**Hand-over after the visit: left above-knee prosthetic leg with a processor-controlled knee**

The buyer is a specialist maker who sells through independent fitting workshops. Their wearers walk at changing speeds, and on plain knees they fall. He wants 400 legs a year at a works cost of about €3,000 each, without the shoe. He runs a small precision-machining shop. It can't laminate carbon, and he won't pay for production moulds for small plastic pieces.

**Wearer and loads**
- Up to 100 kg. ISO 10328 level P5: 2,240 N proof and 4,480 N ultimate on the ball of the foot.
- The knee bends from 0 to 120 degrees and resists 100 N m of bending.
- The shin swings freely when walking and comes straight without a knock.
- With a flat battery the knee must not give way.
- 36 hours on one charge.

**Size and mass**
- At most 4.5 kg with the shoe.
- At most 80 mm wide at the knee, to go under trousers.

**First wearer**
- Knee centre about 425 mm above the floor, in a size 37 shoe with a 10 mm heel. The fitter must be able to take off 20 mm.
- When he stands, his stump stays flexed by about 20 degrees. The socket's end comes about 50 mm ahead of the knee centre and 150 mm above it.

**Fitting**
- The workshops' own parts must fit: four-screw pyramid couplings (25 mm dome radius, 14 degree flanks), 30 mm tube, and four M6 on a 36 mm square under the socket.
- At least 6 degrees of alignment in any direction at socket, knee and ankle.
- Hand tools only, also to renew the battery.

**Environment**
- Rain, sweat and 0 to 40 °C. No swimming.

# The design

## What the forefoot load does to the leg

In a size 37 shoe the ball of the foot lies about 81 mm ahead of the shin's axis. The proof load there makes 2,240 N × 0.081 m = 181 N m, and this moment sizes the ankle, the pylon and the knee's extension stop.

The pylon is 30 mm tube with a 2.35 mm wall, so its section modulus is 1,310 mm³. Proof gives 138 MPa in bending and 11 MPa in compression. At the ultimate load that doubles to about 300 MPa. 6061 would yield there, so the tube is 7075-T6.

## Resisting 100 N m inside 80 mm

The wearer drives the knee, so it needs a brake and no motor. I compared three brakes:

- **Air cylinder.** On a 19 mm lever, 100 N m needs 5.3 kN. At 10 bar that is an 82 mm bore, wider than the whole knee may be.
- **Rotary vane on the knee axis.** At 150 bar it needs a vane 40 mm wide and about 20 mm in radius. That reaches past the pyramid's seat, 16 mm above the axis, and it seals along flat edges and corners, which leak and need a close-fitting housing.
- **Oil cylinder in the shin.** All its seals are round and bought, so I drew this one.

The rod's pivot lies behind the knee axis, 24 mm from it, and the cylinder swings on a trunnion 144 mm below it. The stroke is 31.8 mm. The bore is 22 mm, 380 mm² in area. The relief valve opens at 150 bar, which gives 5.7 kN, and the gas charge adds up to 0.18 kN. With a 20 mm bore the knee would hold only 92 N m at 60 degrees.

The lever shrinks as the knee folds:

| Knee angle | Lever | Torque at relief |
|---|---|---|
| 0° | 22.0 mm | 128 N m |
| 60° | 19.0 mm | 111 N m |
| 80° | 11.7 mm | 69 N m |
| 90° | 7.2 mm | 42 N m |

This fall can't stay: it can drop someone who is sitting down, whether the battery is full or flat. A longer crank is no cure: to keep 100 N m / 5.7 kN = 17.5 mm of lever over 120 degrees, its pivot would run into the lower receiver, and the stroke would nearly double in a shin with no length to spare. The rotary vane must replace the cylinder before release, since its torque is the same at every angle; the pyramid's seat must rise for it by 4 mm plus the housing's wall, and its leakage with warm oil must still be checked.

## Oil paths that fail safe

Bending pushes oil through a hand-set stance needle. For swing, a solenoid moves a small spool that opens a second path. The solenoid pulls 2.2 N, and the spring that shuts the spool needs 1.05 to 1.45 N. Without current the spool shuts and the knee resists. The stance needle meters across a V-notch with a sharp edge, so that cold oil changes the resistance little.

When the knee straightens, oil leaves through a 1 mm port and a second needle. The piston covers that port over the last 10 degrees, and the needle alone then slows the shin. A floating piston on nitrogen takes up the rod's volume and helps the knee to straighten.

The pressure tube stands inside an outer cylinder, and the gap between them is the return path. There are no hoses.

## Stops that spare the damper

At the straight knee the head's nose lands on a polyurethane bumper 30.5 mm ahead of the axis. Proof load puts 181 / 0.0305 = 5.9 kN on it, or 16 MPa. A second bumper takes full flexion at 120 degrees, with a metal land 3 degrees behind it. Both sit on one 7075 bridge, whose wings bear on ledges and shoulders in the side walls. Its screws only keep it in place.

## A shin that the shop can make

A carbon shell is out. Milling the shin from solid starts with a block of about 250 × 95 × 64 mm, 4.1 kg, and turns most of it into chips. An investment casting in A356-T6 gives 2.6 mm walls, bearing seats and tube clamp in one piece, and the wax tooling is shared by 400 legs a year. The casting asks for a room that widens all the way up, so that the core draws. A strap inside each wall ties the knee bearing to the trunnion.

The knee turns on a hardened 12 mm shaft in two needle bearings. Over the cap screws it is 72.7 mm wide.

## Bringing the socket 50 mm forward

Tilting a straight stack by 7 degrees moves the socket's end only 150 × tan 7° = 18 mm. A machined offset plate would reach, but its offset would be fixed. I use two angled receivers, 30 and 10 degrees, on a 22 mm tube with slit clamps. Turning them sets rotation. A milled 6061 bracket then leans the socket back to its 19 degrees of flexion. The socket's end comes 53 mm ahead of the knee axis and 148 mm above it.

Titanium would make the couplings 44 % lighter. The cost aim decides for nickel- or chrome-plated 42CrMo4. The angled receivers and the knee head are investment castings; the separate pyramids and the ankle receiver are turned and milled. One pyramid serves at socket and ankle, and one collar on both clamps.

## Socket and foot

The socket differs for every wearer, so it is printed in PA12 and lacquered airtight. Metal sleeves in its floor take the screws' clamping. A bought silicone liner with sealing lips and a one-way valve hold the leg on.

The foot is a carbon blade, laminated by a supplier to our drawing, with a bought heel wedge and shell. Its heel stands 10 mm above its ball, to match the shoe.

## Power and wiring

At 0.15 W, 36 hours take 5.4 Wh. One 3.7 V, 2 Ah cell holds 7.4 Wh. Cell and board lie in a printed PA12 case behind the shin's front wall, on a foam gasket. No mould is needed.

No cable crosses the knee. A Hall sensor reads a magnet on the head, and strain gauges sit in the pylon's ankle end. The tube can therefore lose 25 mm at its top, and the gauge plug still lies 13 mm below the cut. Five unlike plugs serve the board.

Bearings, bushes, seals, press-in valves, solenoid, sensors and screws are bought.

## Assembly and service

1. Press bearings and bushes into the frame.
2. Build the damper. Fill and bleed it, charge it with nitrogen and test it on the bench.
3. Lower it in from above and screw in the trunnion pins.
4. Close the electronics case on the bench, hang it from the stop bridge, and lower both in.
5. Join head and frame with the shaft, then fit the clevis bolt and the caps.
6. Join socket, bracket and stack, hang the knee from them, then clamp the pylon and add the foot.
7. Align, and tune both needles while the wearer walks.

The stance needle is reached through a window in the calf. A new cell means drawing the clevis bolt and the knee shaft, taking off the pylon to part the gauge plug, and lifting the case out. Hex keys and screwdrivers do it, but it is a workshop job.

## Verdict on each target

- **100 N m against bending:** missed in deep flexion. It holds to 66 degrees, falls to 42 N m at 90 and to nothing at about 105. Past that the gas gently folds the knee further. Teaching wearers to sit down with a hand on the chair doesn't make up for that.
- **0 to 120 degrees:** met as drawn, with a bumper at each end.
- **P5 proof and ultimate:** ultimate load missed by the blade, the rest to be tested. The pylon passes on paper, at 300 MPa against a yield of about 500. The blade doesn't: proof gives it 790 MPa, a little over half its strength, so the ultimate load would break it. It must be made thicker first. Level P5 also asks for 3 million load cycles; the cast frame's fatigue stress has to be worked out before that test.
- **Free swing, no knock:** to be tested. I expect the shin to meet the bumper at about 50 degrees a second.
- **Flat battery:** met to 66 degrees, missed in deep flexion, where the damper's lever is short. The spring shuts the swing valve, and the knee then bends only through the stance needle, at an estimated 43 to 48 degrees a second under 40 N m.
- **36 hours:** met by calculation with a new, warm cell, 49 hours. Not shown for an old cell at 0 °C: it may lose at most 27 % of its capacity, so that has to be measured and a renewal date set.
- **4.5 kg:** estimated at 4.2 kg, to be weighed. The cast frame and steel head are the likeliest to run over, and the vane, the thicker frame walls and the thicker blade must fit into the 0.3 kg that is left.
- **80 mm wide:** met as drawn, 72.7 mm; to be checked again with the vane.
- **Knee height 425 mm, 20 mm to take off:** met, 426.5 mm and 25 mm.
- **Socket position:** met as drawn, 53 and 148 mm at 19 degrees; to be worked out again with the raised pyramid.
- **Workshop couplings, tube and four-hole face:** met, with 25 mm domes, 14 degree flanks, 30 mm tube and four M6 on a 36 mm square.
- **6 degrees of alignment:** met, 7 in any direction.
- **Hand tools:** met, with the battery job noted above.
- **Rain, sweat, 0 to 40 °C:** to be tested. The case is gasketed and the bearing caps have O-rings.
- **€3,000:** not costed. The cast frame, the steel couplings, the shared pieces and the printed case serve it, but quotes for castings, blade and bought parts must be added up before release.

One more weak spot: a heavy kneel on the folded knee, 300 N m, would bring the frame to an estimated 176 MPa, close to its yield of 185. A slightly weak casting would give under the wearer, so the frame's walls must be thicker where this load runs, with the margin usual for castings; how thick, and how much heavier, has to be worked out. That needs its own test.

The model that follows still has the cylinder, the old frame walls and the thin blade. All three hold up the release: please let nobody walk on this leg until they are changed and tested.

design.py (build123d, millimetres) builds the pieces and their assembly, and ends with product, the parts list, where each made piece names the folder of its shop programs. Part 1 of 4:

FILE: design.py
"""Left above-knee prosthetic leg with a processor-controlled hydraulic knee.

In the main frames +x is toward the heel, +y toward the other leg and +z up the limb.
"""
import functools
import math
from bisect import bisect
from collections import namedtuple
from itertools import accumulate

from build123d import *


# A hole: where it starts, which way it runs, its diameter and depth; a tapped one also has a thread depth and a pitch.
Bore = namedtuple("Bore", "at along d depth thread pitch", defaults=(0, 0))
UP, DOWN, AFT, FORE, INWARD, OUTWARD = (0, 0, 1), (0, 0, -1), (1, 0, 0), (-1, 0, 0), (0, 1, 0), (0, -1, 0)
SIDES = (-1, 1)


def sin(degrees):
    return math.sin(math.radians(degrees))


def cos(degrees):
    return math.cos(math.radians(degrees))


def tan(degrees):
    return math.tan(math.radians(degrees))


# ---- Pose and axes
KNEE_HEIGHT = 426
SHIN_LEAN = 19
TOE_OUT = 6
FLEXION = 120
ALIGNMENT = 7
CRANK, CRANK_ANGLE = 24, 17  # knee axis to rod pivot
TRUNNION_X, TRUNNION_Z = 6, -144
PIVOT_X, PIVOT_Z = CRANK * cos(CRANK_ANGLE), CRANK * sin(CRANK_ANGLE)
DAMPER_LENGTH = math.hypot(PIVOT_X - TRUNNION_X, PIVOT_Z - TRUNNION_Z)
DAMPER_LEAN = math.degrees(math.atan2(PIVOT_X - TRUNNION_X, PIVOT_Z - TRUNNION_Z))
STROKE = DAMPER_LENGTH + CRANK - math.hypot(TRUNNION_X, TRUNNION_Z)
EDGE = 0.4  # broken edges and lead-ins
RUNNING = 0.03  # comes off a shaft that turns or slides
BOND = 0.1  # comes off a spigot that is bonded

# ---- Modular pyramid and receiver (the prosthetic industry's four-screw pyramid coupling); heights from the dome's centre
DOME_R, DOME_D, DOME_FOOT = 25, 33, 17.5
NECK_Z, NECK_HALF, FLANK = 23.2, 5.8, 14
PYRAMID_D, PYRAMID_TOP = 18, 33
STUD_D, STUD_L = 16, 24
COTTER_X, COTTER_DEEP, NOTCH_X, NOTCH_D = -8.5, 18.5, -8.9, 6
RECEIVER_D, RECEIVER_RIM, RECEIVER_FLATS = 37, 20, 33
CAVITY_D, CAVITY_TOP = 26, 35
SET_SCREW_L, SET_SCREW_Z = 14, 29  # at 7 degrees of tilt the following screw keeps 4.4 mm of thread
SET_SCREW_TIP = NECK_HALF + (SET_SCREW_Z - NECK_Z) * tan(FLANK)
RECEIVER_BEND = 32
KNEE_DOME_X, KNEE_DOME_Z = -4, -1.5
FOOT_DOME_Z = -350

# ---- Adapter stack
LOWER_ANGLE, UPPER_ANGLE = 30, 10
LOWER_SLEEVE, UPPER_SLEEVE, STACK_L = 37.5, 34.5, 73
SLEEVE_D, SLEEVE_SEAT, SLEEVE_FLOOR = 26.8, 15, 12
SPACER_D, SPACER_BORE = 22, 16  # 22 mm modular tube
THROAT_D, THROAT_END = SPACER_BORE, -1.5  # cored from the sleeve's floor into the pyramid's room, so that the neck freezes with the walls
SLIT, SAW_D = 1.5, 32
SLIT_OFFSET, SLIT_RUN = 24, 9  # where the saw's centre stops, from the tube's axis and the sleeve's end
COLLAR_D, COLLAR_BORE, COLLAR_H = 31, 26, 14
LUG_HALF, LUG_END, LUG_SCREW, LUG_SEAT = 7, 23, 18, 5.5

# ---- Bracket, from the middle of the pyramid's seat, with its top level
BRACKET_TILT = SHIN_LEAN + LOWER_ANGLE - UPPER_ANGLE
BRACKET_TOP, BRACKET_HALF, BRACKET_FLARE = 36, 23, 8
BRACKET_SIDE = [(-53, BRACKET_TOP), (-45, 10, 20), (-29, -6, 24), (-11 * cos(BRACKET_TILT), -11 * sin(BRACKET_TILT), 3),
                (20 * cos(BRACKET_TILT), 20 * sin(BRACKET_TILT), 1), (13, BRACKET_TOP)]
BRACKET_CREASE = ((-45, 13), (-3, BRACKET_TOP))
BRACKET_CORNER = ((6, BRACKET_HALF, 20), (1, 1, 0))  # a point and the normal of each bevel
BRACKET_FACET = ((5, BRACKET_HALF, 14), (0.75, 0.55, -0.35))
FOUR_HOLE, FOUR_HOLE_X = 36, -20  # standard four-hole face: M6 on a 36 mm square
BRACKET_POCKET_D, BRACKET_POCKET_H = 30, 6  # its floor stays above the seat of the pyramid's bolt, whose head bears all round
BOLT_WEB = 7

# ---- Socket: height, front, back, outer and inner side, fullness
SOCKET_ROWS = [(0, -45, 37, -38, 38, 4.5), (26, -65, 38, -48, 48, 2.8), (64, -85, 39, -58, 58, 2.3), (120, -95, 42, -67, 66, 2.2),
               (170, -97, 49, -73, 71, 2.2), (215, -98, 60, -80, 77, 2.2)]
SOCKET_WALL, SOCKET_FLOOR, SOCKET_EDGE = 5, 10, 5
FLOOR_SLEEVE_D = 12  # the screws clamp through these sleeves, not through the nylon
BRIM_Z, BRIM_RISE, BRIM_START = 142, 47, 92  # where the flare starts on the inner side; how much higher on the outer side; where that rise begins
BRIM_R, BRIM_FLARE = 20, 54  # the brim rolls outward, and its edge is a full round
LINER_WALL, LINER_PLAY, LINER_CUFF = 4, 0.2, 14  # the cuff, in degrees of the flare
LINER_LIPS, LIP_W, LIP_PRESS = (72, 81, 90), 3, 1  # sealing lips above the valve
ANCHOR_W, ANCHOR_T, ANCHOR_HOLE = 52, 5, 24
VALVE_X, VALVE_Z, VALVE_D, VALVE_BOSS, VALVE_FACE = -22, 40, 14, 26, 60

# ---- Knee head, shaft and bearings
HEAD_TOP, NOSE_Z = KNEE_DOME_Z + DOME_FOOT, -6
HEAD_SIDE = [(-23, HEAD_TOP, 4), (34, HEAD_TOP, 10), (34, -2, 1.5), (0, -16.5, 13), (-13, NOSE_Z, 7), (-37.5, NOSE_Z, 1.5), (-37.5, 0, 4)]
HEAD_POCKET, HEAD_WEB = [(-33, -1.5, 2), (-11, -1.5, 2), (-11, 10.5, 2), (-21.5, 10.5, 2)], 10
HEAD_HALF, HUB_D, HUB_HALF, HUB_FLAT = 17.5, 18, 20.4, 8.3
NECK_ROOT = 1  # radius at the foot of the knee's pyramid
FORK_X, FORK_HALF, FORK_GAP, FORK_FLOOR, FORK_R = 14, 15, 12.4, 11, 3.2
SHAFT_D, SHAFT_HALF, SHAFT_FIT = 12, 32, 0.02
LOCK_Y, LOCK_ANGLE, LOCK_L, LOCK_GROOVE_W, LOCK_GROOVE_DEEP = 10.5, 45, 8, 5.4, 0.4  # the shaft's set screws
LOCK_SPOT_D, LOCK_SPOT_R, LOCK_SPOT_DEEP = 7, 14.5, 4  # a spot face, so far from the knee axis, starts each of their holes square
THRUST_D, THRUST_T, THRUST_PILOT_D, THRUST_PILOT_L = 21, 1, 14, 0.8
NEEDLE_BEARING_BORE = 12  # shaft diameter, inside the needles; HK1210
NEEDLE_BEARING_OD = 16  # outside diameter, once pressed in
NEEDLE_BEARING_L = 10  # width
NEEDLE_BEARING_NEEDLE = 1.5  # needle diameter
NEEDLE_BEARING_N = 22  # needles
NEEDLE_BEARING_WALL = 0.5  # cup wall
CUP_PRESS = 0.03  # comes off the bearing's seat
EAR_IN, EAR_OUT, EAR_BOSS_D, EAR_FACE_END = 21.5, 31.7, 25, -12
CAP_D, CAP_T, CAP_WELL_D, CAP_WELL = 23, 3.2, 12, 1.6
CAP_RING_D, CAP_RING_STEP = 18, 0.95  # seat of the O-ring that keeps water out of the bearing
MAGNET_D, MAGNET_T = 26, 2.4
PIN_D, PIN_HEX = 8, 4
PIN_THREAD, PIN_PITCH, PIN_RELIEF, PIN_END_L = 5, 0.8, 1.2, 6.2  # the thread only keeps a pin in; its journal carries the load
CLEVIS_HEAD_D, CLEVIS_JOURNAL = 11, 2 * FORK_HALF - PIN_END_L
BUSH_D = 10

# ---- Shin frame: height, front, back, both sides, fullness
FRAME_END, FRAME_EDGE = -232, 1.5
FRAME_ROWS = [(FRAME_END, -20.3, 24.5, -22.2, 22.2, 2), (-214, -20.8, 24.8, -22.5, 22.5, 2), (-200, -22.3, 26.5, -23.5, 23.5, 2), (-186, -24.5, 30, -24.8, 24.8, 2.1),
              (-165, -28.5, 36, -27, 27, 2.3), (-144, -32, 41, -29, 29, 2.5), (-110, -36, 46, -30.2, 30.2, 2.7), (-75, -39.5, 47.5, -30.7, 30.7, 2.9),
              (-38, -43.5, 48.5, -31.1, 31.1, 3.1), (-12, -44.8, 49, -31.4, 31.4, 3.2), (26, -45.5, 49.7, -31.9, 31.9, 3.2)]
FRAME_WALL, EAR_STEP, RIM_DRAFT, RIM_ROUND = 2.6, 1.1, 0.05, 1
ROOM_HALF, ROOM_FLOOR = 27.7, -195.5  # the walls are thicker where the ears step in
STRAP_IN, STRAP_BACK = 21.1, 15  # a strap inside each wall ties the knee bearing to the trunnion
STRAP_SIDE = [(-11.5, 30), (11.5, 30), (11.5, -50), (STRAP_BACK, -75), (STRAP_BACK, ROOM_FLOOR - 1), (-11.5, ROOM_FLOOR - 1)]
FRAME_RIM = [(-55, -2), (-37, 10.8, 16), (17, 19, 15), (16.5, -7, 14), (6.5, -26, 30), (7.5, -49, 45), (39, -104, 30), (62, -126)]
CREASE, CREASE_SLOPE, CREASE_BEVEL = (-9, 30, -32.5), 52, 35
WINDOW_Z, WINDOW_L, WINDOW_W = -157, 36, 22
TRUNNION_BUSH_L, TRUNNION_SEAT, TRUNNION_SPOT_D = 6, 27.5, 15
TRUNNION_HEAD_D, TRUNNION_JOURNAL, TRUNNION_HEAD_Y = 14, 16.2, 27.7
JACK_X, JACK_Z, JACK_FACE, JACK_WELL, JACK_L = 2, -174, 25, 13, 9.5  # socket for the charger and the fitter's computer, on the inner side

# ---- Both stops and the electronics behind the frame's front wall
PAD_X, PAD_Z, PAD_DRAFT = -38.8, -8, 1
SHOULDER_X, LEDGE_X, LEDGE_Y = 10, 14.5, 19.6  # the bridge's wings bear on a shoulder and a ledge in each side wall
WEB_IN, CORNER_IN = 25, 2.2  # the wall is thick from the shoulder to the strap, and its front corner is filled
BRIDGE_D, BRIDGE_H, BRIDGE_HALF, BRIDGE_GAP, WING_HALF = 19, 20, 17, 0.5, 24.2  # its front stands off the front wall
BRIDGE_SIDE = [(BRIDGE_GAP, BRIDGE_HALF, 2), (SHOULDER_X, BRIDGE_HALF, LEDGE_Y - BRIDGE_HALF), (SHOULDER_X, WING_HALF, 1), (BRIDGE_D, WING_HALF, 1)]
BRIDGE_PLAN = [(x, -y, r) for x, y, r in BRIDGE_SIDE] + BRIDGE_SIDE[::-1]
BRIDGE_SCREW_Y, BRIDGE_SCREW_Z, BRIDGE_SCREW_X = 13, -11, -2.6
BUMPER_X, BUMPER_L, BUMPER_W, BUMPER_R, BUMPER_T, BUMPER_SUNK, BUMPER_ROOM = 8.3, 32, 12, 3, 6, 4, 1.2
OVERTRAVEL, FLEXION_LEVER = 3, 19.3  # degrees from where the head lies flat on the flexion bumper to the land behind it; knee axis to the bumper's middle
COVER_X, COVER_LEAN, COVER_SCREW_Y = 13.6, 5, 20.6  # the top block clears the cover, even with the head on the land
COVER_EAR_T, COVER_EAR_W, COVER_EAR_TOP, COVER_ROOT_Y, COVER_ROOT_H = 2, 6.4, -7, 16, 9
COVER_T, COVER_HALF, COVER_L, COVER_R = 1.5, 18.8, 106, 3
COVER_RIB_Y, COVER_RIB_H, COVER_RIB_FULL, COVER_RIB_L = COVER_HALF - COVER_T / 2, 6.5, 50, 80
CELL_T, CELL_W, CELL_L, CELL_TOP = 10, 34, 52, -3.1
CELL_SWELL = 1.5  # room for the pouch to grow
CELL_PAD, CELL_PAD_IN = (8, 24, 2), 5  # foam, squeezed by a quarter; those on the cell's face lie at its ends, which don't swell
BAY_D, BAY_PLAY, BAY_FLOOR_T, BAY_FLOOR_W, BAY_FLOOR_H, BAY_SLOT_W = CELL_T + CELL_SWELL, 0.3, 1.5, 18, 6, 9
LID_T, LID_TOP, LID_R, LID_LOW, LID_STEP = 1.3, -0.3, 4.3, 9, (-55.5, -60)
GASKET_T, GASKET_W, GASKET_SHUT = 2, 2, 1.3
PEG_D, PEG_X, PEG_Y, PEG_L, PEG_PLAY = 4, 8, 6, 4, 0.2  # on the lid's top; they stand in the bridge's underside
POST_D, POST_L, BOARD_SCREW_L = 5, 7.6, 13
BEEPER, SOUND_HOLE_D, MEMBRANE_D, MEMBRANE_T = (-10.2, 9.3), 2.5, 7, 0.3
BOARD_W, BOARD_L, BOARD_T, BOARD_MID, BOARD_LIFT = 33, 42, 1.2, -80.5, 2
BOARD_HOLES = [(side * 13.5, y) for y in (18, -10.5) for side in SIDES]
HALL_L, HALL_W, HALL_H, HALL_Y = 7.5, 3.4, 5, 19.4
PLUG_Z, LEAD_D, NOTCH_W = 2.4, 1.6, 2.4
PLUGS = {"cell": (4, 1), "angle": (-6.5, 1), "gauges": (9.5, -1), "solenoid": (-1.5, -1), "charger": (-10.5, -1)}  # across the board, and at which end
ANGLE_LEAD_X, ANGLE_LEAD_Z = -2.8, -56.3
INLINE, INLINE_Z = (6, 4.6, 20), -98  # two sealed in-line plugs at the frame's open back

# ---- Tube clamp in the frame's end, and pylon (30 mm modular tube, cut at its top to the wearer's height)
PYLON_D, PYLON_WALL, PYLON_TOP, PYLON_END = 30, 2.35, -198, -311
PYLON_STOP_D, PYLON_SEAT_D = 26, PYLON_D + 0.08  # the tube slides and turns by hand until it is clamped
CLAMP_X, CLAMP_Z, CLAMP_SEAT, CLAMP_MOUTH = 18.7, -224.5, 7.5, 22.5
CROSS_SLIT_Z, CROSS_SLIT_X = -217.5, 2
GAUGE_Z, GAUGE_L, GAUGE_W, GAUGE_T = -271, 12, 8, 1.6  # at the ankle's end, so that the tube can be cut 25 shorter
GAUGE_PLUG_D, GAUGE_PLUG_L, GAUGE_PLUG_Z = 8, 20, -256  # 13 below the shortest cut
PLUG_SLEEVE = (28, 7, 16)  # foam, which keeps the plug from rattling
ANKLE_SHOULDER, ANKLE_PLUG_L, ANKLE_BORE = PYLON_END - FOOT_DOME_Z, 35, 20

# ---- Damper, from the trunnion
ROD_D, BORE_D, TUBE_D = 8, 22, 25
TUBE_FOOT, TUBE_TOP, PILOT_L = 17, 68.5, 3.5
TUBE_MOUTH_D, TUBE_EDGE = 22.4, 0.2  # the wider top end leads the piston's rings in, and the tube can't stand upside down
PILOT_LAND, PILOT_GROOVE_W, PILOT_GROOVE_DEEP = 1, 1.4, 0.75  # for a 1 mm O-ring
CUSHION_PORT_D, CUSHION_PORT_Z = 1, 59.3  # the piston covers it over the last 10 degrees of extension
CYLINDER_D, CYLINDER_THREAD, CYLINDER_TAPPED = 32, 28, 8.5
CYLINDER_GAP, SEAL_LAND = 0.3, 0.8  # the cylinder seats at neither end
HEXAGON_D, HEXAGON_FLATS, HEXAGON_TOP = 34, 31.8, 17  # on the cylinder's foot, for a 32 mm spanner
FINE, RELIEF = 1, 1.5  # pitch of the damper's large threads, and the relief behind such a thread
CORD, GLAND_W, SQUEEZED = 1.5, 2.2, 1.2  # O-ring, and the width and depth of its groove
BLOCK_D, BLOCK_HALF, BLOCK_FOOT, BLOCK_TOP, BLOCK_BEVEL, BLOCK_CROWN = 40, 16.3, 79, 103, 4, 7.5
BLOCK_THREAD_END = 72
GUIDE_FOOT, SEAL_FOOT, GLAND_FOOT, GLAND_NOSE = 83, 91, 95.5, 2.4
SEAL_D, GLAND_THREAD, GLAND_D, GLAND_FLATS, GLAND_T = 14, 16, 21, 19, 1.5
WIPER_D, WIPER_T = 12, 2.5
EYE_R, EYE_DROP, EYE_W = 7.5, 15, 12
ROD_SHOULDER, ROD_THREAD_L, ROD_PITCH, ROD_RELIEF = DAMPER_LENGTH - EYE_DROP, 6.5, 0.75, 1.2
PISTON_TOP, PISTON_H, PISTON_SEAT = 63.2, 10, 3  # it is still clear of the top block when the bumper is flat
PISTON_D, PISTON_WELL_D, PISTON_WELL = 21.8, 10, 2.9
GLIDE_Z, GLIDE_W, GLIDE_T, GLIDE_ROOT = 55.7, 2.1, 1, 8.55  # a PTFE glide ring, pressed out by an O-ring
BAND_Z, BAND_W, BAND_T, BAND_GAP, RING_PLAY = 60.15, 4, 1.55, 0.8, 0.1  # a guide band keeps the piston off the bore
BODY_D, BODY_TOP, BODY_FOOT, BODY_HALF, BODY_FRONT, BODY_BACK = 44, 7, -12.5, 20.5, -16, 21
BODY_THREAD_END, BODY_END = 14, -19
CARTRIDGE_D, CARTRIDGE_L, CARTRIDGE_PRESS = 4, 5, 0.025
NEEDLE_SEAT, ORIFICE, NEEDLE_RING_Z, NEEDLE_BORE = 18, 1.5, -12, 4.2
NEEDLE_THREAD, NEEDLE_TAPPED, NEEDLE_CORE_L, NEEDLE_LEAD_IN = 6, 7.8, 9, 0.4  # the O-ring, 4.6 across, passes clear through the thread's core
NEEDLE_PITCH, NEEDLE_TRAVEL, NEEDLE_STOP_L = 0.75, 1.6, 2
NEEDLE_TOP = -NEEDLE_TRAVEL - NEEDLE_STOP_L
NEEDLE_THREAD_END, NEEDLE_SLOT_W, NEEDLE_SLOT_H = NEEDLE_TOP - 4, 0.8, 1.2
STANCE_D, STANCE_FIT, STANCE_POINT = 2, 0.02, 2.8  # a plunger in a reamed hole, whose sharp edge meters across a V-notch
STANCE_SLOPE, STANCE_LAP, STANCE_OPEN = 15, 0.1, 1.15  # as set, 40 N m bend the knee at 43 degrees a second at 0 C, and at 48 at 60 C
EXTENSION_TAPER, EXTENSION_POINT, EXTENSION_OPEN = 15, 1.3, 0.3  # as set, 7 N m straighten it at 290 degrees a second, and it meets the bumper at about 50
EXTENSION_X, EXTENSION_Z, STANCE_Z = 8.2, 85.5, 1.5
SPOOL_D, SPOOL_Z, SPOOL_START, SPOOL_L, SPOOL_STROKE = 4, -6.5, -11.3, 15, 1.2
SPOOL_FIT, SPOOL_LAP, RING_PORT_D, RING_PORT_W = 0.015, 0.5, 5.6, 2.5
SPOOL_SPRING = dict(wire=0.3, outer=3.4, active_coils=8, free_length=12, fitted_length=9)  # 1.05 N shut, 1.45 N open
SWING_X, REFILLS, RETURNS, OVERFLOW = -5.2, [(-5.5, 4.8), (5.5, 4.8)], [(6.5, -2), (-5.5, -5)], (4.7, -5.7)
PORT_D, PORT_Z = 2.4, 15.3
TOP_REFILLS, TOP_REFILL_R, TOP_PORT_D, TOP_PORT_Z, NEEDLE_FEED = (0, 120, 240), 7.25, 1.8, 71, (7.7, 3.7)
SOLENOID_D, SOLENOID_L, SOLENOID_NOSE, SOLENOID_FLATS, SEAL_RING_T = 19, 13, 5.5, 18, 1
ARMATURE_D, ARMATURE_Z, ARMATURE_L = 8, 5, 6.5
RESERVOIR_D, RESERVOIR_THREAD, RESERVOIR_FLOOR, RESERVOIR_END = 26, 22, -40, -45
RESERVOIR_BORE = 20  # under the thread's core, so that the O-ring passes it
FLOAT_TOP, FLOAT_H, FLOAT_CROWN, FLOAT_POCKET_D = -21.5, 10.5, 2.5, 14.6
FLOAT_RING = FLOAT_TOP - 6  # still in its bore when the piston lies against the valve body
FLOAT_STROKE = STROKE * (ROD_D / RESERVOIR_BORE) ** 2
GAS_VALVE_D, GAS_VALVE_L, GAS_HEAD_D, GAS_HEAD_H = 6, 6, 11, 2.5
BONDED_SEAL_ID = 6.7  # inside of the rubber lip
BONDED_SEAL_OD = 11  # outside
BONDED_SEAL_T = 1  # thickness of the steel ring
BONDED_SEAL_WEB = 8.25  # inside of the steel ring
BONDED_SEAL_LIP = 0.15  # the lip stands out by this on each side, free
RELIEF_BAR, GAS_BAR_BENT = 150, 35

# ---- Foot and shoe, with heights from the knee axis
ANKLE_TOP, ANKLE_H, ANKLE_HALF = FOOT_DOME_Z + DOME_FOOT, 45, 16
ROCKER_R, ROCKER_RISE = 370, 2.7  # the keel is clamped at the heel; the block's sole is rounded, so that it bears on no edge
ANKLE_SIDE = [(-17, 0, 1), (23, 0, 6), (28, 7, 3), (37, 4, 5), (44, -ANKLE_H, 2), (0, -ANKLE_H, ROCKER_R), (-27, ROCKER_RISE - ANKLE_H, 2), (-27, -36, 4), (-17, -24, 12)]
ANKLE_WINDOW, ANKLE_WINDOW_D, KEY_WAY_W, KEY_WAY_Z = (24, -13), 16, 12, 0
KEEL_HOLES, KEEL_WASHER = [(34, -8.3), (34, 8.3)], (16, 8.4, 1.6)
KEEL_T, KEEL_HEEL, KEEL_HALF, KEEL_END_R = 6.2, 53, 22, 16
KEEL_TOE = -124
KEEL_UNDER = [(KEEL_HEEL, -KEEL_T), (-15, -KEEL_T, 40), (-57, -40, 40), (KEEL_TOE, -16.4)]  # it is 4.3 thick at the ball and 2.4 at the toe
KEEL_OVER = [(KEEL_HEEL, 0), (-17.2, 0, 46), (-57.8, -35, 36), (KEEL_TOE, -13.9)]
CUSHION_X, CUSHION_L, CUSHION_W, CUSHION_T, CUSHION_WELL = 26, 52, 43, 20, 11
HEEL_HEIGHT, BALL_Z = 10, -416.3  # the usual foot for a flat shoe: with the pylon upright, its heel is 10 above its ball
SOLE = [(-175, -378), (-70, -419, 70), (-5, BALL_Z + HEEL_HEIGHT, 120), (90, BALL_Z + HEEL_HEIGHT)]  # of the foot, and the shoe's insole
SHELL_ROWS = [(-153, -28, 31, -399, -365, (2.4, 3), -378), (-110, -36, 36, -408, -362, (2.4, 4), -384), (-85, -39, 37, -417, -356, (2.3, 4), -389),
              (-60, -38, 36, -421, -343, (2.2, 4), -394), (-35, -35, 33, -418, -324, (2.3, 4), -397), (-5, -34.5, 33.5, -413, -304, (4.2, 4), -397),
              (66, -33, 31, -413, -312, (3, 4), -395)]  # the collar clears the side alignment screws when they are backed off
SHELL_ENDS = dict(start=(26, "dome"), end=(33, "dome"))
SHELL_WALL, SHELL_RIB, SHELL_RIB_Y = 2.8, 2.2, 10
HEEL_HOOK, CHEEK_X, CHEEK_TOP = 7, (-10, 32), -374
TOE_HOOK = [(-127, -392), (-112, -397), (-106, -355), (-131, -355)]
TREAD, TREAD_HALF = [(-120, -394), (-76, -409.5), (-55, -409.5)], 16  # the shell is solid under the keel's ball and toe
KEY_NOTCH_END = -52  # a key reaches the front alignment screw through a notch under the shoe's tongue
SHELL_COLLAR = [(-60, -314), (15, -331, 150), (90, -345)]
BEAD_H, BEAD_RAISED = 4, 1  # round the collar
SHOE_ROWS = [(-159, -33, 36, -460, -360, (2.4, 4), -381), (-110, -41, 41, -465, -357, (2.4, 4), -388), (-85, -44, 42, -470, -351, (2.3, 4), -393),
             (-60, -43, 41, -475, -337, (2.2, 4), -398), (-35, -40, 38, -475, -317, (2.3, 4), -400), (-5, -39, 38, -475, -298, (3.6, 4), -398),
             (73, -38, 36, -468, -298, (3, 4), -386)]
SHOE_ENDS = dict(start=(30, "dome"), end=(37, "dome"))
SHOE_WALL, SHOE_RAISED, LACE_RAISED = 2.5, 1.2, 3.5
SHOE_GROUND = [(-175, -387), (-68, -426.5, 140), (63, -426.5, 14), (90, -400)]
SHOE_WELT = [(-175, -371), (-70, -409, 200), (20, -409, 100), (90, -405)]
SHOE_COLLAR = [(-60, -305), (-26, -321, 10), (-6, -346, 25), (26, -369, 22), (54, -357, 18), (62, -334, 5), (90, -336)]
SHOE_STRAP = [(-85, -374), (-35, -354), (-29, -397), (-66, -411)]
LACE_X, LACE_PITCH, LACE_L, LACE_W, LACE_ANGLE, LACES = -104, 15, 46, 5, 17, 5
TOE_CAP_X, TOE_RIBS = -118, 9
SHOE_SEAM = [(-108, -378), (-85, -372), (-35, -352), (-20, -350, 10), (19, -380, 8), (15, -412), (90, -412)]  # of the eyestays, the collar and the heel counter
EYELETS, EYELET_D = [(-28.5, -334), (-18.5, -343.5)], 3.5
LACE_END = [(-37, -326), (-33, -326), (-23.5, -398), (-27.5, -398)]
BOW_X, BOW_Z, BOW_R, BOW_SLOPE = -50, -329, 9, 35

# ---- Where each assembly stands
SHIN = Pos(0, 0, KNEE_HEIGHT) * Rot(0, -SHIN_LEAN, 0)
KNEE_DOME = SHIN * Pos(KNEE_DOME_X, 0, KNEE_DOME_Z)
STACK = KNEE_DOME * Pos(0, 0, RECEIVER_BEND) * Rot(0, -LOWER_ANGLE, 0)
SOCKET_DOME = STACK * Pos(0, 0, STACK_L) * Rot(0, UPPER_ANGLE, 0) * Rot(180, 0, 0) * Pos(0, 0, -RECEIVER_BEND)
BRACKET = Pos((SOCKET_DOME * Pos(0, 0, DOME_FOOT)).position)
SOCKET = BRACKET * Pos(FOUR_HOLE_X, 0, BRACKET_TOP)
DAMPER = SHIN * Pos(TRUNNION_X, 0, TRUNNION_Z) * Rot(0, DAMPER_LEAN, 0)
PAD = Pos(PAD_X, 0, PAD_Z) * Rot(0, -PAD_DRAFT, 0)
BRIDGE = SHIN * PAD
COVER_PLATE = Pos(COVER_X, 0, -BRIDGE_H) * Rot(0, -COVER_LEAN, 0)
ON_COVER = Location(Plane((-BOARD_LIFT, 0, BOARD_MID), x_dir=OUTWARD, z_dir=FORE))
BOARD_SEAT, LID_FACE = COVER_PLATE * ON_COVER, LID_LOW - BOARD_LIFT
FOOT = SHIN * Rot(0, 0, TOE_OUT)
FOOT_DOME = FOOT * Pos(0, 0, FOOT_DOME_Z)
ANKLE = FOOT * Pos(0, 0, ANKLE_TOP)
UPRIGHT = Plane(origin=(0, 0, 0), x_dir=UP, z_dir=INWARD)  # rows run up the limb


def section(x, y0, y1, z0, z1, n, mid, slope, side):
    """The outline across X at x: y0 to y1 wide at height mid, z0 to z1 high. n: 2 an ellipse, 3 full, 6 nearly square; (above, below) if they differ. Both halves lean in from mid by slope, the draft."""
    y, half, edges = (y0 + y1) / 2, (y1 - y0) / 2, []
    for high, power in zip((z1 - mid, z0 - mid), n if isinstance(n, tuple) else (n, n)):
        if abs(high) < 1e-6:
            edges.append(Edge.make_line((x, y1, mid), (x, y0, mid)))
            continue
        lean = min(slope * abs(high), 0.6 * half)
        turns = [k * math.pi / 400 for k in range(401)]
        rise = [abs(math.sin(t)) ** (2 / power) if 0 < k < 400 else 0 for k, t in enumerate(turns)]
        fine = [Vector(x, y + (half - lean * r) * math.copysign(abs(math.cos(t)) ** (2 / power), math.cos(t)), mid + high * r) for t, r in zip(turns, rise)]
        run = [0, *accumulate((b - a).length for a, b in zip(fine, fine[1:]))]
        spots = [(bisect(run, s := run[-1] * k / 12) - 1, s) for k in range(1, 12)]
        points = [fine[0], *(fine[i] + (fine[i + 1] - fine[i]) * ((s - run[i]) / (run[i + 1] - run[i])) for i, s in spots), fine[-1]]
        ways = [Vector(0, -lean, way * high).normalized() * (run[-1] / 12) for way in (1, -1)]
        edges.append(Edge.make_spline(points, ways, parameters=list(range(13)), scale=False))
    return Wire([edges[side < 0], Edge.make_line((x, y0, mid), (x, y1, mid))] if side else edges)


def rounded(s, depth, how):
    """Rows that close the end s over depth: a "dome", a barrel about "y" or "z" (which narrows at its tip, for draft), or "flat" with an edge of that radius."""
    x, y0, y1, z0, z1, n, mid = s
    y, out = (y0 + y1) / 2, []
    for f in (0.12, 0.2, 0.3, 0.4, 0.5, 0.6, 0.7, 0.8, 0.87, 0.93, 0.97, 0.99, 1):
        fy, fz = {"dome": (f, f), "y": (1, f), "z": (f, 1 - (1 - f) ** 4 * 1.3), "flat": (1, 1)}[how]
        edge = abs(depth) * (1 - f) * (how == "flat")
        out.append((x + depth * (1 - math.sqrt(1 - f * f)), y + (y0 - y) * fy + edge, y + (y1 - y) * fy - edge, mid + (z0 - mid) * fz + edge, mid + (z1 - mid) * fz - edge, n, mid))
    return out


def even(rows):
    """Rows at even steps, on curves that pass through the given ones and never overshoot them: a loft through uneven sections bulges."""
    flat = [(*r[:5], *(r[5] if isinstance(r[5], tuple) else (r[5], r[5])), r[6]) for r in rows]
    steps = [math.hypot(b[0] - a[0], max(abs(v - u) for u, v in zip(a[1:5], b[1:5]))) for a, b in zip(flat, flat[1:])]
    rates = [[(v - u) / h for u, v in zip(a, b)] for a, b, h in zip(flat, flat[1:], steps)]
    slopes = [rates[0], *([2 * p * q / (p + q) if p * q > 0 else 0 for p, q in zip(a, b)] for a, b in zip(rates, rates[1:])), rates[-1]]
    out, count = [], min(max(round(sum(steps) / 15), 20), 40)
    for i in range(count):
        s, k = i * sum(steps) / (count - 1), 0
        while k < len(steps) - 1 and s > steps[k]:
            s, k = s - steps[k], k + 1
        t, h = s / steps[k], steps[k]
        r = [(1 + 2 * t) * (1 - t) ** 2 * a + t * (1 - t) ** 2 * h * p + t * t * (3 - 2 * t) * b + t * t * (t - 1) * h * q for a, b, p, q in zip(flat[k], flat[k + 1], slopes[k], slopes[k + 1])]
        out.append((*r[:5], (r[5], r[6]), r[7]))
    return out


def laid(rows, wall, start, end, past):
    rows = [(*r[:5], r[5] if len(r) > 5 else 2.5, r[6] if len(r) > 6 else (r[3] + r[4]) / 2) for r in rows]
    if wall:
        slope = lambda k, i: (rows[min(k + 1, len(rows) - 1)][i] - rows[max(k - 1, 0)][i]) / (rows[min(k + 1, len(rows) - 1)][0] - rows[max(k - 1, 0)][0])
        rows = [(r[0], *(r[i] + wall * math.hypot(1, slope(k, i)) * (1 if i % 2 else -1) for i in range(1, 5)), *r[5:]) for k, r in enumerate(rows)]
    for way, how in ((1, start), (-1, end)):
        first, rest = (rows[0], rows[1:]) if way > 0 else (rows[-1], rows[-2::-1])
        first = (first[0] + way * (wall if how else -past * bool(wall)), *first[1:])
        rows = ((rounded(first, way * max(how[0] - wall, 1), how[1]) if how else [first]) + rest)[::way]
    return even(rows)


def body(rows, wall=0.0, start=None, end=None, side=0, past=1.0, draft=1.5, at=Plane.XY):
    """A smooth solid along X through rows (x, y0, y1, z0, z1, n, mid); n and mid may be left off; mid = z0 (a flat bottom) is for solid bodies with square or dome ends only.
    start, end: (depth, "dome", "y", "z" or "flat") closes that end inside the first or last x, round or with an edge radius, and the next row lies further in than depth; None cuts it square and leaves it open.
    With wall: the room inside, which runs past an open end. side: 1 or -1 gives only what lies above or below mid; a room then reaches 1 past it, so that a half shell is the one less the other. at: where X, Y and Z lie."""
    rows = [(*r[:6], r[6] - side * bool(wall)) for r in laid(rows, wall, start, end, past)]
    near = [(rows[max(k - 1, 0)], rows[min(k + 1, len(rows) - 1)]) for k in range(len(rows))]
    steep = [min(math.hypot(1, max(abs(b[1] - a[1]), abs(b[2] - a[2])) / (b[0] - a[0])), 4) for a, b in near]
    return Solid.make_loft([at * section(*r, math.tan(math.radians(draft)) * s, side) for r, s in zip(rows, steep)])


def outline(corners, plane=Plane.XY):
    """A face through corners (u, v) or (u, v, radius)."""
    face = Face(Wire.make_polygon([c[:2] for c in corners]))
    for u, v, *radius in corners:
        if radius:
            face = face.fillet_2d(radius[0], [min(face.vertices(), key=lambda p: math.hypot(p.X - u, p.Y - v))])
    return plane * face


def half_section(points):
    """The half section of a turned piece, from (radius, z) corners."""
    return outline(points, Plane.XZ)


def closed(line, to):
    """An open line of corners, closed at the height to."""
    return [*line, (line[-1][0], to), (line[0][0], to)]


def facing(at, along):
    """The place of a screw or plug that goes in at a point along a direction."""
    return Location(Plane(origin=at, z_dir=-Vector(along)))


def drill(*holes):
    """Cuts the holes from the piece being built; threads are plain, at the major diameter."""
    for hole in holes:
        for d, depth in ((hole.d - hole.pitch, hole.depth), (hole.d, hole.thread)):
            if depth:
                add(Solid.make_cylinder(d / 2, depth, Plane(origin=hole.at, z_dir=hole.along)), mode=Mode.SUBTRACT)


def ring(outer, inner, height):
    with BuildPart() as part:
        with BuildSketch():
            Circle(outer / 2)
            Circle(inner / 2, mode=Mode.SUBTRACT)
        extrude(amount=height)
    return part.part


def turned(points):
    with BuildPart() as part:
        revolve(half_section(points), Axis.Z)
    return part.part


def broken(points, *corners, size=EDGE):
    """The corners with those at the given indices chamfered."""
    out = []
    for k, corner in enumerate(points):
        if k in corners:
            near = (Vector(points[(k + step) % len(points)][:2]) - Vector(corner) for step in SIDES)
            out += [tuple(Vector(corner) + way.normalized() * size)[:2] for way in near]
        else:
            out.append(corner)
    return out


def tube_section(outer, inner, foot, top, size=EDGE):
    return broken([(inner / 2, foot), (outer / 2, foot), (outer / 2, top), (inner / 2, top)], 0, 1, 2, 3, size=size)


def on_dome(r):
    return r, math.sqrt(DOME_R ** 2 - r ** 2)


# ======== Socket

FOUR_HOLES = [(i * FOUR_HOLE / 2, k * FOUR_HOLE / 2) for i in SIDES for k in SIDES]


@functools.cache
def socket_rows(wall):
    return laid(SOCKET_ROWS, wall, None, None, 0)


def socket_ring(z, wall, out=0.0, up=0.0):
    """A line round the socket, wall inside its outside, then moved out and up. Toward the brim it rises on the outer side."""
    rows, points = socket_rows(wall), []
    for turn in range(0, 360, 15):
        height = z + BRIM_RISE * (max(z - BRIM_START, 0) / (BRIM_Z - BRIM_START)) ** 1.5 * ((1 - sin(turn)) / 2) ** 1.7
        k = max(bisect([row[0] for row in rows], height), 1)
        share = (height - rows[k - 1][0]) / (rows[k][0] - rows[k - 1][0])
        front, back, outer, inner, n = (a + (b - a) * share for a, b in zip(*((*row[1:5], row[5][0]) for row in rows[k - 1:k + 1])))
        full = (abs(cos(turn)) ** n + abs(sin(turn)) ** n) ** (-1 / n)
        points.append(((front + back) / 2 + full * cos(turn) * ((back - front) / 2 + out), (outer + inner) / 2 + full * sin(turn) * ((inner - outer) / 2 + out), height + up))
    return Wire([Edge.make_spline([Vector(p) for p in points], periodic=True, parameters=list(range(len(points) + 1)))])


def socket_side(wall, floor, flare):
    """The rings of one face of a wall: those from its floor to the brim, and those over the flare."""
    r, steps = BRIM_R - SOCKET_WALL + wall, 18
    return ([socket_ring(floor + (BRIM_Z - floor) * k / steps, wall) for k in range(steps + 1)],
            [socket_ring(BRIM_Z, wall, r * (1 - cos(flare * k / 4)), r * sin(flare * k / 4)) for k in range(5)])


def flared_cup(outside, inside, foot, floor, flare):
    """Lofted up the outside, round the edge and down the inside; outside and inside are walls, as for socket_ring."""
    (outer, outer_flare), (inner, inner_flare) = socket_side(outside, foot, flare), socket_side(inside, floor, flare)
    middle, half = (outside + inside) / 2, (inside - outside) / 2
    r = BRIM_R - SOCKET_WALL + middle
    edge = [socket_ring(BRIM_Z, middle, r * (1 - cos(flare)) + half * cos(turn - flare), r * sin(flare) + half * sin(turn - flare)) for turn in (45, 90, 135)]
    skins = [Shell.make_loft(rings).face() for rings in (outer, outer_flare, [outer_flare[-1], *edge, inner_flare[-1]], inner_flare[::-1], inner[::-1])]
    return Solid(Shell([Face(outer[0]), *skins, Face(inner[0])])).fix()


def make_socket():
    with BuildPart() as boss:  # for the suction valve
        with Locations(facing((VALVE_X, VALVE_FACE, VALVE_Z), OUTWARD)):
            Cylinder(VALVE_BOSS / 2, 15, align=(Align.CENTER, Align.CENTER, Align.MAX))
        loft([Face(socket_ring(VALVE_Z + way * VALVE_BOSS * 0.6, SOCKET_WALL / 2)) for way in (-1, 0, 1)], mode=Mode.SUBTRACT)
    with BuildPart() as socket:
        add(flared_cup(0, SOCKET_WALL, 0, SOCKET_FLOOR, BRIM_FLARE))
        fillet(socket.faces().filter_by(GeomType.PLANE).sort_by(Axis.Z)[0].edges(), SOCKET_EDGE)
        add(boss.part)
        drill(Bore((VALVE_X, VALVE_FACE, VALVE_Z), OUTWARD, VALVE_D + 0.3, 20), *(Bore((x, y, -1), UP, FLOOR_SLEEVE_D + 0.4, SOCKET_FLOOR + 2) for x, y in FOUR_HOLES))
    return socket.part


def make_liner():
    """Its end pad lies on the anchor, and its cuff follows the flare past the socket's edge. Its lips seal on the socket's wall, so that the one-way valve keeps a vacuum below them."""
    foot = SOCKET_FLOOR + ANCHOR_T
    with BuildPart() as liner:
        add(flared_cup(SOCKET_WALL + LINER_PLAY, SOCKET_WALL + LINER_WALL, foot, foot + 2 * LINER_WALL, BRIM_FLARE + LINER_CUFF))
        for z in LINER_LIPS:
            lip, room = (Solid.make_loft([socket_ring(z + way * LIP_W / 2, wall) for way in SIDES]) for wall in (SOCKET_WALL - LIP_PRESS, SOCKET_WALL + LINER_WALL / 2))
            add(lip - room)
    return liner.part


def make_suction_valve():
    return turned([(1.5, -6), (VALVE_D / 2, -6), (VALVE_D / 2, 0), (11, 0), (11, 3, 1.5), (5, 3), (5, 5.5, 1), (1.5, 5.5)])


ANCHOR_PLAN = [(i * ANCHOR_W / 2, k * ANCHOR_W / 2, 8) for i, k in ((-1, -1), (1, -1), (1, 1), (-1, 1))]


def make_anchor():
    with BuildPart() as anchor:
        extrude(outline(ANCHOR_PLAN), ANCHOR_T, dir=UP)
        with Locations((0, 0, ANCHOR_T)):
            Hole(ANCHOR_HOLE / 2)
            with Locations(*FOUR_HOLES):
                CounterSinkHole(3.3, 6.75, counter_sink_angle=90)
    return anchor.part


# ======== Bracket and pyramids

BRACKET_SEAT = Rot(0, -BRACKET_TILT, 0)  # z along the pyramid's stud
COTTER_SEAT = 8  # from the middle to the seat of the cotter screw's head


def cotter_holes(at, half):
    """The M5 cotter screw that clocks a pyramid: counterbore, clearance, and the thread in the far cheek."""
    x, _, z = at
    return [Bore((x, -half, z), INWARD, 9, half - COTTER_SEAT), Bore((x, -COTTER_SEAT, z), INWARD, 5.5, COTTER_SEAT + 5),
            Bore((x, half, z), OUTWARD, 5, half - 1, half - 3, 0.8)]


BRACKET_COTTER = tuple((BRACKET_SEAT * Pos(COTTER_X, 0, COTTER_DEEP)).position)
BRACKET_TAPS = [Bore((FOUR_HOLE_X + x, y, BRACKET_TOP), DOWN, 6, 14, 12, 1) for x, y in FOUR_HOLES]


def bracket_flare(side):
    """The plane of the flank above the crease, which leans out to carry the four-hole face."""
    (x0, z0), (x1, z1) = BRACKET_CREASE
    along = Vector(x1 - x0, 0, z1 - z0).normalized()
    return Plane((x0, side * BRACKET_HALF, z0), along, Vector(0, side * cos(BRACKET_FLARE), 0) - Vector(-along.Z, 0, along.X) * sin(BRACKET_FLARE))


def bracket_bevels(side):
    return [Plane((x, side * y, z), z_dir=(a, side * b, c)) for (x, y, z), (a, b, c) in (BRACKET_CORNER, BRACKET_FACET)]


def make_bracket():
    with BuildPart() as flare:
        extrude(outline(BRACKET_SIDE, Plane.XZ), BRACKET_HALF + 6, both=True)
        for side in SIDES:
            split(bisect_by=bracket_flare(side), keep=Keep.BOTTOM)
    with BuildPart() as bracket:
        extrude(outline(BRACKET_SIDE, Plane.XZ), BRACKET_HALF, both=True)
        add(flare.part)
        for side in SIDES:
            for bevel in bracket_bevels(side):
                split(bisect_by=bevel, keep=Keep.BOTTOM)
        with Locations((FOUR_HOLE_X, 0, BRACKET_TOP)):
            Cylinder(BRACKET_POCKET_D / 2, 2 * BRACKET_POCKET_H, mode=Mode.SUBTRACT)
        with Locations(BRACKET_SEAT):
            Cylinder(STUD_D / 2, 2 * (STUD_L + 1), mode=Mode.SUBTRACT)
            Cone(STUD_D / 2 + 0.8, STUD_D / 2, 0.8, align=(Align.CENTER, Align.CENTER, Align.MIN), mode=Mode.SUBTRACT)
            Cylinder(4.5, 100, mode=Mode.SUBTRACT)
            with Locations((0, 0, STUD_L + BOLT_WEB)):
                Cylinder(7, 40, align=(Align.CENTER, Align.CENTER, Align.MIN), mode=Mode.SUBTRACT)
        drill(*BRACKET_TAPS, *cotter_holes(BRACKET_COTTER, BRACKET_HALF))
    return bracket.part


NECK_LAND = math.sqrt(DOME_R ** 2 - NECK_Z ** 2)
PYRAMID_CROWN = [(NECK_LAND, NECK_Z), (PYRAMID_D / 2, NECK_Z), (PYRAMID_D / 2, PYRAMID_TOP - 1), (PYRAMID_D / 2 - 1, PYRAMID_TOP), (0, PYRAMID_TOP)]
STUD_END = DOME_FOOT - STUD_L
PYRAMID_STUD = broken([(0, STUD_END), ((STUD_D - RUNNING) / 2, STUD_END), ((STUD_D - RUNNING) / 2, DOME_FOOT), (DOME_D / 2, DOME_FOOT)], 1, size=0.8)
PYRAMID_TAP = Bore((0, 0, STUD_END), UP, 8, 20, 17, 1.25)


def pyramid_section(foot):
    """Crown and dome, on a foot that runs from the axis to the dome's rim."""
    with BuildSketch(Plane.XZ) as half:
        with BuildLine():
            Polyline(*PYRAMID_CROWN, *foot, on_dome(DOME_D / 2))
            RadiusArc(on_dome(DOME_D / 2), PYRAMID_CROWN[0], -DOME_R)
        make_face()
    return half.sketch.face()


def pyramid_on(foot, root=None):
    """The dome and the four-sided inverted pyramid; root: a radius at the foot of its flanks."""
    reach = NECK_HALF + (PYRAMID_TOP + 1 - NECK_Z) * tan(FLANK)
    with BuildPart() as pyramid:
        revolve(pyramid_section(foot), Axis.Z)
        for turn in range(0, 360, 90):
            flank = outline([(NECK_HALF, NECK_Z, *[root] * bool(root)), (DOME_D, NECK_Z), (DOME_D, PYRAMID_TOP + 1), (reach, PYRAMID_TOP + 1)], Plane.XZ)
            extrude(flank.rotate(Axis.Z, turn), DOME_D, both=True, mode=Mode.SUBTRACT)
    return pyramid.part


def make_pyramid():
    with BuildPart() as pyramid:
        add(pyramid_on(PYRAMID_STUD))
        drill(PYRAMID_TAP, Bore((NOTCH_X, -STUD_D, DOME_FOOT - COTTER_DEEP), INWARD, NOTCH_D, 2 * STUD_D))
    return pyramid.part


# ======== Receivers, spacer and collars

SEAT_D = 2 * math.sqrt(DOME_R ** 2 - RECEIVER_RIM ** 2)
RECEIVER_SKIRT = [(0, RECEIVER_RIM), (DOME_D / 2, RECEIVER_RIM), (RECEIVER_D / 2, RECEIVER_RIM + 2.5)]
SET_SCREWS = [Rot(0, 0, turn) * Pos(SET_SCREW_TIP, 0, SET_SCREW_Z) * Rot(0, 90 + FLANK, 0) * Pos(0, 0, SET_SCREW_L) for turn in range(0, 360, 90)]
SET_SCREW_TAPS = [Bore(tuple((s * Pos(0, 0, -1)).position), tuple(-Plane(s).z_dir), 8, 12, 10, 1.25) for s in SET_SCREWS]


def receiver_head(shoulder):
    """The solid head of a receiver, with a facet between each pair of screws."""
    with BuildPart() as head:
        revolve(half_section(RECEIVER_SKIRT + shoulder), Axis.Z)
        Box(RECEIVER_FLATS, RECEIVER_FLATS, 200, rotation=(0, 0, 45), mode=Mode.INTERSECT)
    return head.part


def cut_receiver():
    """The seat for the dome, the pyramid's room and the four tapped holes."""
    Sphere(DOME_R, mode=Mode.SUBTRACT)
    Cylinder(CAVITY_D / 2, 2 * CAVITY_TOP, mode=Mode.SUBTRACT)
    drill(*SET_SCREW_TAPS)


def sleeve_place(angle):
    return Pos(0, 0, RECEIVER_BEND) * Rot(0, -angle, 0)


def receiver_casting(angle, length):
    with BuildPart() as casting:
        add(receiver_head([(RECEIVER_D / 2, 34, 4), (8, 45), (0, 45)]))
        with Locations(sleeve_place(angle)):
            Cylinder(SLEEVE_D / 2, length, align=(Align.CENTER, Align.CENTER, Align.MIN))
    return casting.part


def angled_receiver(angle, length, slit_side):
    sleeve, seat = Plane(sleeve_place(angle)), (COLLAR_BORE - RUNNING) / 2
    with BuildPart() as receiver:
        add(receiver_casting(angle, length))
        cut_receiver()
        bore = [(0, THROAT_END), (THROAT_D / 2, THROAT_END), (THROAT_D / 2, SLEEVE_FLOOR), (SPACER_D / 2, SLEEVE_FLOOR), (SPACER_D / 2, length - EDGE), (SPACER_D / 2 + EDGE, length),
                (seat - EDGE, length), (seat, length - EDGE), (seat, length - SLEEVE_SEAT), (SLEEVE_D, length - SLEEVE_SEAT), (SLEEVE_D, length + 1), (0, length + 1)]
        revolve(sleeve * half_section(bore), Axis(sleeve.origin, sleeve.z_dir), mode=Mode.SUBTRACT)
        with BuildSketch(Plane(sleeve.origin, sleeve.x_dir, -sleeve.y_dir)):
            SlotCenterPoint((slit_side * SLIT_OFFSET, length + SLIT_RUN), (slit_side * SLIT_OFFSET, length - SLIT_RUN), SAW_D)
        extrude(amount=SLIT / 2, both=True, mode=Mode.SUBTRACT)
    return receiver.part


def make_lower_receiver():
    return angled_receiver(LOWER_ANGLE, LOWER_SLEEVE, 1)


def make_upper_receiver():
    return angled_receiver(-UPPER_ANGLE, UPPER_SLEEVE, -1)

ANKLE_PLUG_D = PYLON_D - 2 * PYLON_WALL - BOND
ANKLE_NECK = [(RECEIVER_D / 2, 32.5), (PYLON_D / 2 + 0.8, 36.5), (PYLON_D / 2 + 0.8, ANKLE_SHOULDER), (ANKLE_PLUG_D / 2, ANKLE_SHOULDER),
              (ANKLE_PLUG_D / 2, ANKLE_SHOULDER + ANKLE_PLUG_L - 1), (ANKLE_PLUG_D / 2 - 0.6, ANKLE_SHOULDER + ANKLE_PLUG_L), (0, ANKLE_SHOULDER + ANKLE_PLUG_L)]


def make_ankle_receiver():
    with BuildPart() as receiver:
        add(receiver_head(ANKLE_NECK))
        cut_receiver()
        Hole(ANKLE_BORE / 2)
    return receiver.part


SPACER_SECTION = tube_section(SPACER_D - RUNNING, SPACER_BORE, SLEEVE_FLOOR, STACK_L - SLEEVE_FLOOR, 0.6)


def make_spacer():
    return turned(SPACER_SECTION)


COLLAR_HOLES = [Bore((LUG_SCREW, LUG_SEAT + 5, COLLAR_H / 2), OUTWARD, 9, 5), Bore((LUG_SCREW, LUG_SEAT, COLLAR_H / 2), OUTWARD, 5.5, LUG_SEAT),
                Bore((LUG_SCREW, -LUG_HALF, COLLAR_H / 2), INWARD, 5, LUG_HALF + 2, LUG_HALF, 0.8)]


def collar_plan():
    with BuildSketch() as plan:
        Circle(COLLAR_D / 2)
        Rectangle(LUG_END, 2 * LUG_HALF, align=(Align.MIN, Align.CENTER))
        corners = plan.vertices().filter_by(lambda v: abs(abs(v.Y) - LUG_HALF) < 0.01).group_by(Axis.X)
        fillet(corners[-1], 2)
        fillet(plan.vertices().filter_by(lambda v: abs(abs(v.Y) - LUG_HALF) < 0.01).group_by(Axis.X)[0], 3.5)
    return plan.face()


def make_collar():
    with BuildPart() as collar:
        extrude(collar_plan(), COLLAR_H, dir=UP)
        Hole(COLLAR_BORE / 2)
        chamfer(collar.edges().filter_by(GeomType.CIRCLE).filter_by(lambda e: abs(e.radius - COLLAR_BORE / 2) < 0.01), EDGE)
        Box(2 * LUG_END, SLIT, 3 * COLLAR_H, align=(Align.MIN, Align.CENTER, Align.CENTER), mode=Mode.SUBTRACT)
        drill(*COLLAR_HOLES)
    return collar.part


# ======== Knee head and its pivot

SHAFT_R = (SHAFT_D - SHAFT_FIT) / 2
CLEVIS_HOLES = [Bore((PIVOT_X, -FORK_HALF, PIVOT_Z), INWARD, PIN_D, CLEVIS_JOURNAL), Bore((PIVOT_X, FORK_HALF, PIVOT_Z), OUTWARD, PIN_THREAD, 10, 8, PIN_PITCH)]
FORK_PLAN = [(FORK_FLOOR, -FORK_GAP / 2, FORK_R), (45, -FORK_GAP / 2), (45, FORK_GAP / 2), (FORK_FLOOR, FORK_GAP / 2, FORK_R)]
LOCK_AXES = [Pos(0, side * LOCK_Y, 0) * Rot(0, 90 + LOCK_ANGLE, 0) for side in SIDES]
LOCK_SCREWS = [axis * Pos(0, 0, SHAFT_R - LOCK_GROOVE_DEEP + LOCK_L) for axis in LOCK_AXES]
LOCK_SPOTS = [Bore(tuple((axis * Pos(0, 0, LOCK_SPOT_R + LOCK_SPOT_DEEP)).position), tuple(-Plane(axis).z_dir), LOCK_SPOT_D, LOCK_SPOT_DEEP) for axis in LOCK_AXES]
LOCK_TAPS = [Bore(tuple((axis * Pos(0, 0, LOCK_SPOT_R)).position), tuple(-Plane(axis).z_dir), 5, 12, 10.6, 0.8) for axis in LOCK_AXES]


def hub_plan(grow=0.0):
    """The hub's flat clocks the ring magnet."""
    with BuildSketch() as plan:
        Circle(HUB_D / 2 + grow)
        split(bisect_by=Plane.YZ.offset(HUB_FLAT + grow), keep=Keep.BOTTOM)
    return plan.face()


def head_casting(stock=0.0):
    """Head and pyramid are one casting; stock: what the hub's ends have for machining."""
    with BuildPart() as casting:
        extrude(outline(HEAD_SIDE, Plane.XZ), HEAD_HALF, both=True)
        for side in SIDES:
            with Locations((FORK_X + 15, side * (FORK_HALF + 5), 0)):
                Box(30, 10, 60, mode=Mode.SUBTRACT)  # the lugs are narrower than the body
            extrude(outline(HEAD_POCKET, Plane.XZ.offset(-side * HEAD_WEB / 2)), HEAD_HALF, dir=(0, side, 0), mode=Mode.SUBTRACT)
        extrude(Plane.XZ * hub_plan(), HUB_HALF + stock, both=True)
        with Locations((KNEE_DOME_X, 0, KNEE_DOME_Z)):
            add(pyramid_on([(0, DOME_FOOT), (DOME_D / 2, DOME_FOOT)], NECK_ROOT))
    return casting.part


def make_head():
    with BuildPart() as head:
        add(head_casting())
        Cylinder(THRUST_PILOT_D / 2, 2 * (HUB_HALF + THRUST_PILOT_L), rotation=(90, 0, 0))  # the thrust washers ride on these pilots
        extrude(outline(FORK_PLAN), 30, both=True, mode=Mode.SUBTRACT)
        drill(Bore((0, -EAR_OUT, 0), INWARD, SHAFT_D, 2 * EAR_OUT))
        chamfer(head.edges().filter_by(GeomType.CIRCLE).filter_by(lambda e: abs(e.radius - SHAFT_D / 2) < 0.02), EDGE)
        drill(*CLEVIS_HOLES, *LOCK_SPOTS, *LOCK_TAPS)
    return head.part


def make_magnet():
    with BuildPart() as magnet:
        with BuildSketch():
            Circle(MAGNET_D / 2)
            add(hub_plan(BOND / 2), mode=Mode.SUBTRACT)
        extrude(amount=MAGNET_T)
    return magnet.part


LOCK_GROOVES = [(SHAFT_R - deep, side * LOCK_Y + way * LOCK_GROOVE_W / 2) for side in SIDES for deep, way in ((0, -1), (LOCK_GROOVE_DEEP, -1), (LOCK_GROOVE_DEEP, 1), (0, 1))]
SHAFT_SECTION = broken([(0, -SHAFT_HALF), (SHAFT_R, -SHAFT_HALF), *LOCK_GROOVES, (SHAFT_R, SHAFT_HALF), (0, SHAFT_HALF)], 1, 2 + len(LOCK_GROOVES), size=0.6)
SHAFT_TAPS = [Bore((0, 0, side * SHAFT_HALF), (0, 0, -side), 5, 13, 10.5, 0.8) for side in SIDES]


def make_shaft():
    """It slides in by hand; two set screws lock it in the head, and their marks stay down in its grooves."""
    with BuildPart() as shaft:
        revolve(half_section(SHAFT_SECTION), Axis.Z)
        drill(*SHAFT_TAPS)
    return shaft.part


CAP_SECTION = [(2.75, 0), (CAP_RING_D / 2, 0), (CAP_RING_D / 2, CAP_RING_STEP), (CAP_D / 2, CAP_RING_STEP), (CAP_D / 2, 1.8), (CAP_D / 2 - 2.5, CAP_T, 3), (CAP_WELL_D / 2 + EDGE, CAP_T),
               (CAP_WELL_D / 2, CAP_T - EDGE), (CAP_WELL_D / 2, CAP_T - CAP_WELL), (2.75, CAP_T - CAP_WELL)]


def make_cap():
    return turned(CAP_SECTION)


PIN_HEAD_H, PIN_SOCKET = 1.6, 3


def pin_section(head, journal):
    """A flat-headed pivot pin with a threaded end; z = 0 is under its head."""
    r, tip, neck, end = (PIN_D - RUNNING) / 2, PIN_THREAD / 2, PIN_THREAD / 2 - 0.6, -journal - PIN_END_L
    return [(0, end), (tip - 0.5, end), (tip, end + 0.5), (tip, -journal - PIN_RELIEF), (neck, -journal - PIN_RELIEF), (neck, -journal), (r - EDGE, -journal), (r, EDGE - journal),
            (r, 0), (head / 2, 0), (head / 2, PIN_HEAD_H - 0.6), (head / 2 - 0.6, PIN_HEAD_H), (0, PIN_HEAD_H)]


def pivot_pin(head, journal):
    with BuildPart() as pin:
        revolve(half_section(pin_section(head, journal)), Axis.Z)
        with BuildSketch(Plane.XY.offset(PIN_HEAD_H)):
            RegularPolygon(PIN_HEX / 2, 6, major_radius=False)
        extrude(amount=-PIN_SOCKET, mode=Mode.SUBTRACT)
        drill(Bore((0, 0, PIN_HEAD_H), DOWN, PIN_HEX + 0.1, PIN_SOCKET + 1))
    return pin.part


def make_trunnion_pin():
    return pivot_pin(TRUNNION_HEAD_D, TRUNNION_JOURNAL)


def make_clevis_bolt():
    return pivot_pin(CLEVIS_HEAD_D, CLEVIS_JOURNAL)


# ======== Shin frame

@functools.cache
def frame_skin():
    """The frame's outside as a solid: the calf, the ears a step inside the crease, and the rim of the open back."""
    with BuildPart() as ears:
        Box(160, 100, 180)
        for side in SIDES:
            normal = (sin(CREASE_SLOPE) * cos(CREASE_BEVEL), side * sin(CREASE_BEVEL), cos(CREASE_SLOPE) * cos(CREASE_BEVEL))
            half = Solid.make_box(160, 50, 180, Plane((-80, min(side, 0) * 50, -90)))
            add(half.split(Plane((CREASE[0], side * CREASE[1], CREASE[2]), z_dir=normal), Keep.BOTTOM), mode=Mode.SUBTRACT)
        add(body(FRAME_ROWS, EAR_STEP, at=UPRIGHT, draft=0), mode=Mode.SUBTRACT)
    with BuildPart() as skin:
        add(body(FRAME_ROWS, at=UPRIGHT, draft=0))
        add(ears.part, mode=Mode.SUBTRACT)
        rim = outline(closed(FRAME_RIM, 50), Plane.XZ)
        add([Solid.extrude(rim, Vector(-RIM_DRAFT, side, -RIM_DRAFT) * 40) for side in SIDES], mode=Mode.SUBTRACT)
        lofted = skin.faces().filter_by(GeomType.BSPLINE).edges()
        rim_faces = skin.faces().filter_by(lambda face: face.geom_type != GeomType.BSPLINE and abs(face.normal_at().Y) < 0.1 and face.center().Z > TRUNNION_Z)
        fillet([edge for edge in rim_faces.edges() if edge in lofted], RIM_ROUND)
        _, front, back, *_ = FRAME_ROWS[0]
        middle, r = (front + back) / 2, (back - front) / 2
        edge = half_section([(r - FRAME_EDGE - 1, FRAME_END - 1), (r + 3, FRAME_END - 1), (r + 3, FRAME_END + FRAME_EDGE + 3)])
        revolve(edge.moved(Pos(middle, 0, 0)), Axis((middle, 0, 0), UP), mode=Mode.SUBTRACT)
    return skin.part


LEDGE_SIDE = [(-10, 40), (SHOULDER_X, 40), (SHOULDER_X, -BRIDGE_H), (LEDGE_X, -BRIDGE_H), (LEDGE_X, ROOM_FLOOR), (-10, ROOM_FLOOR)]
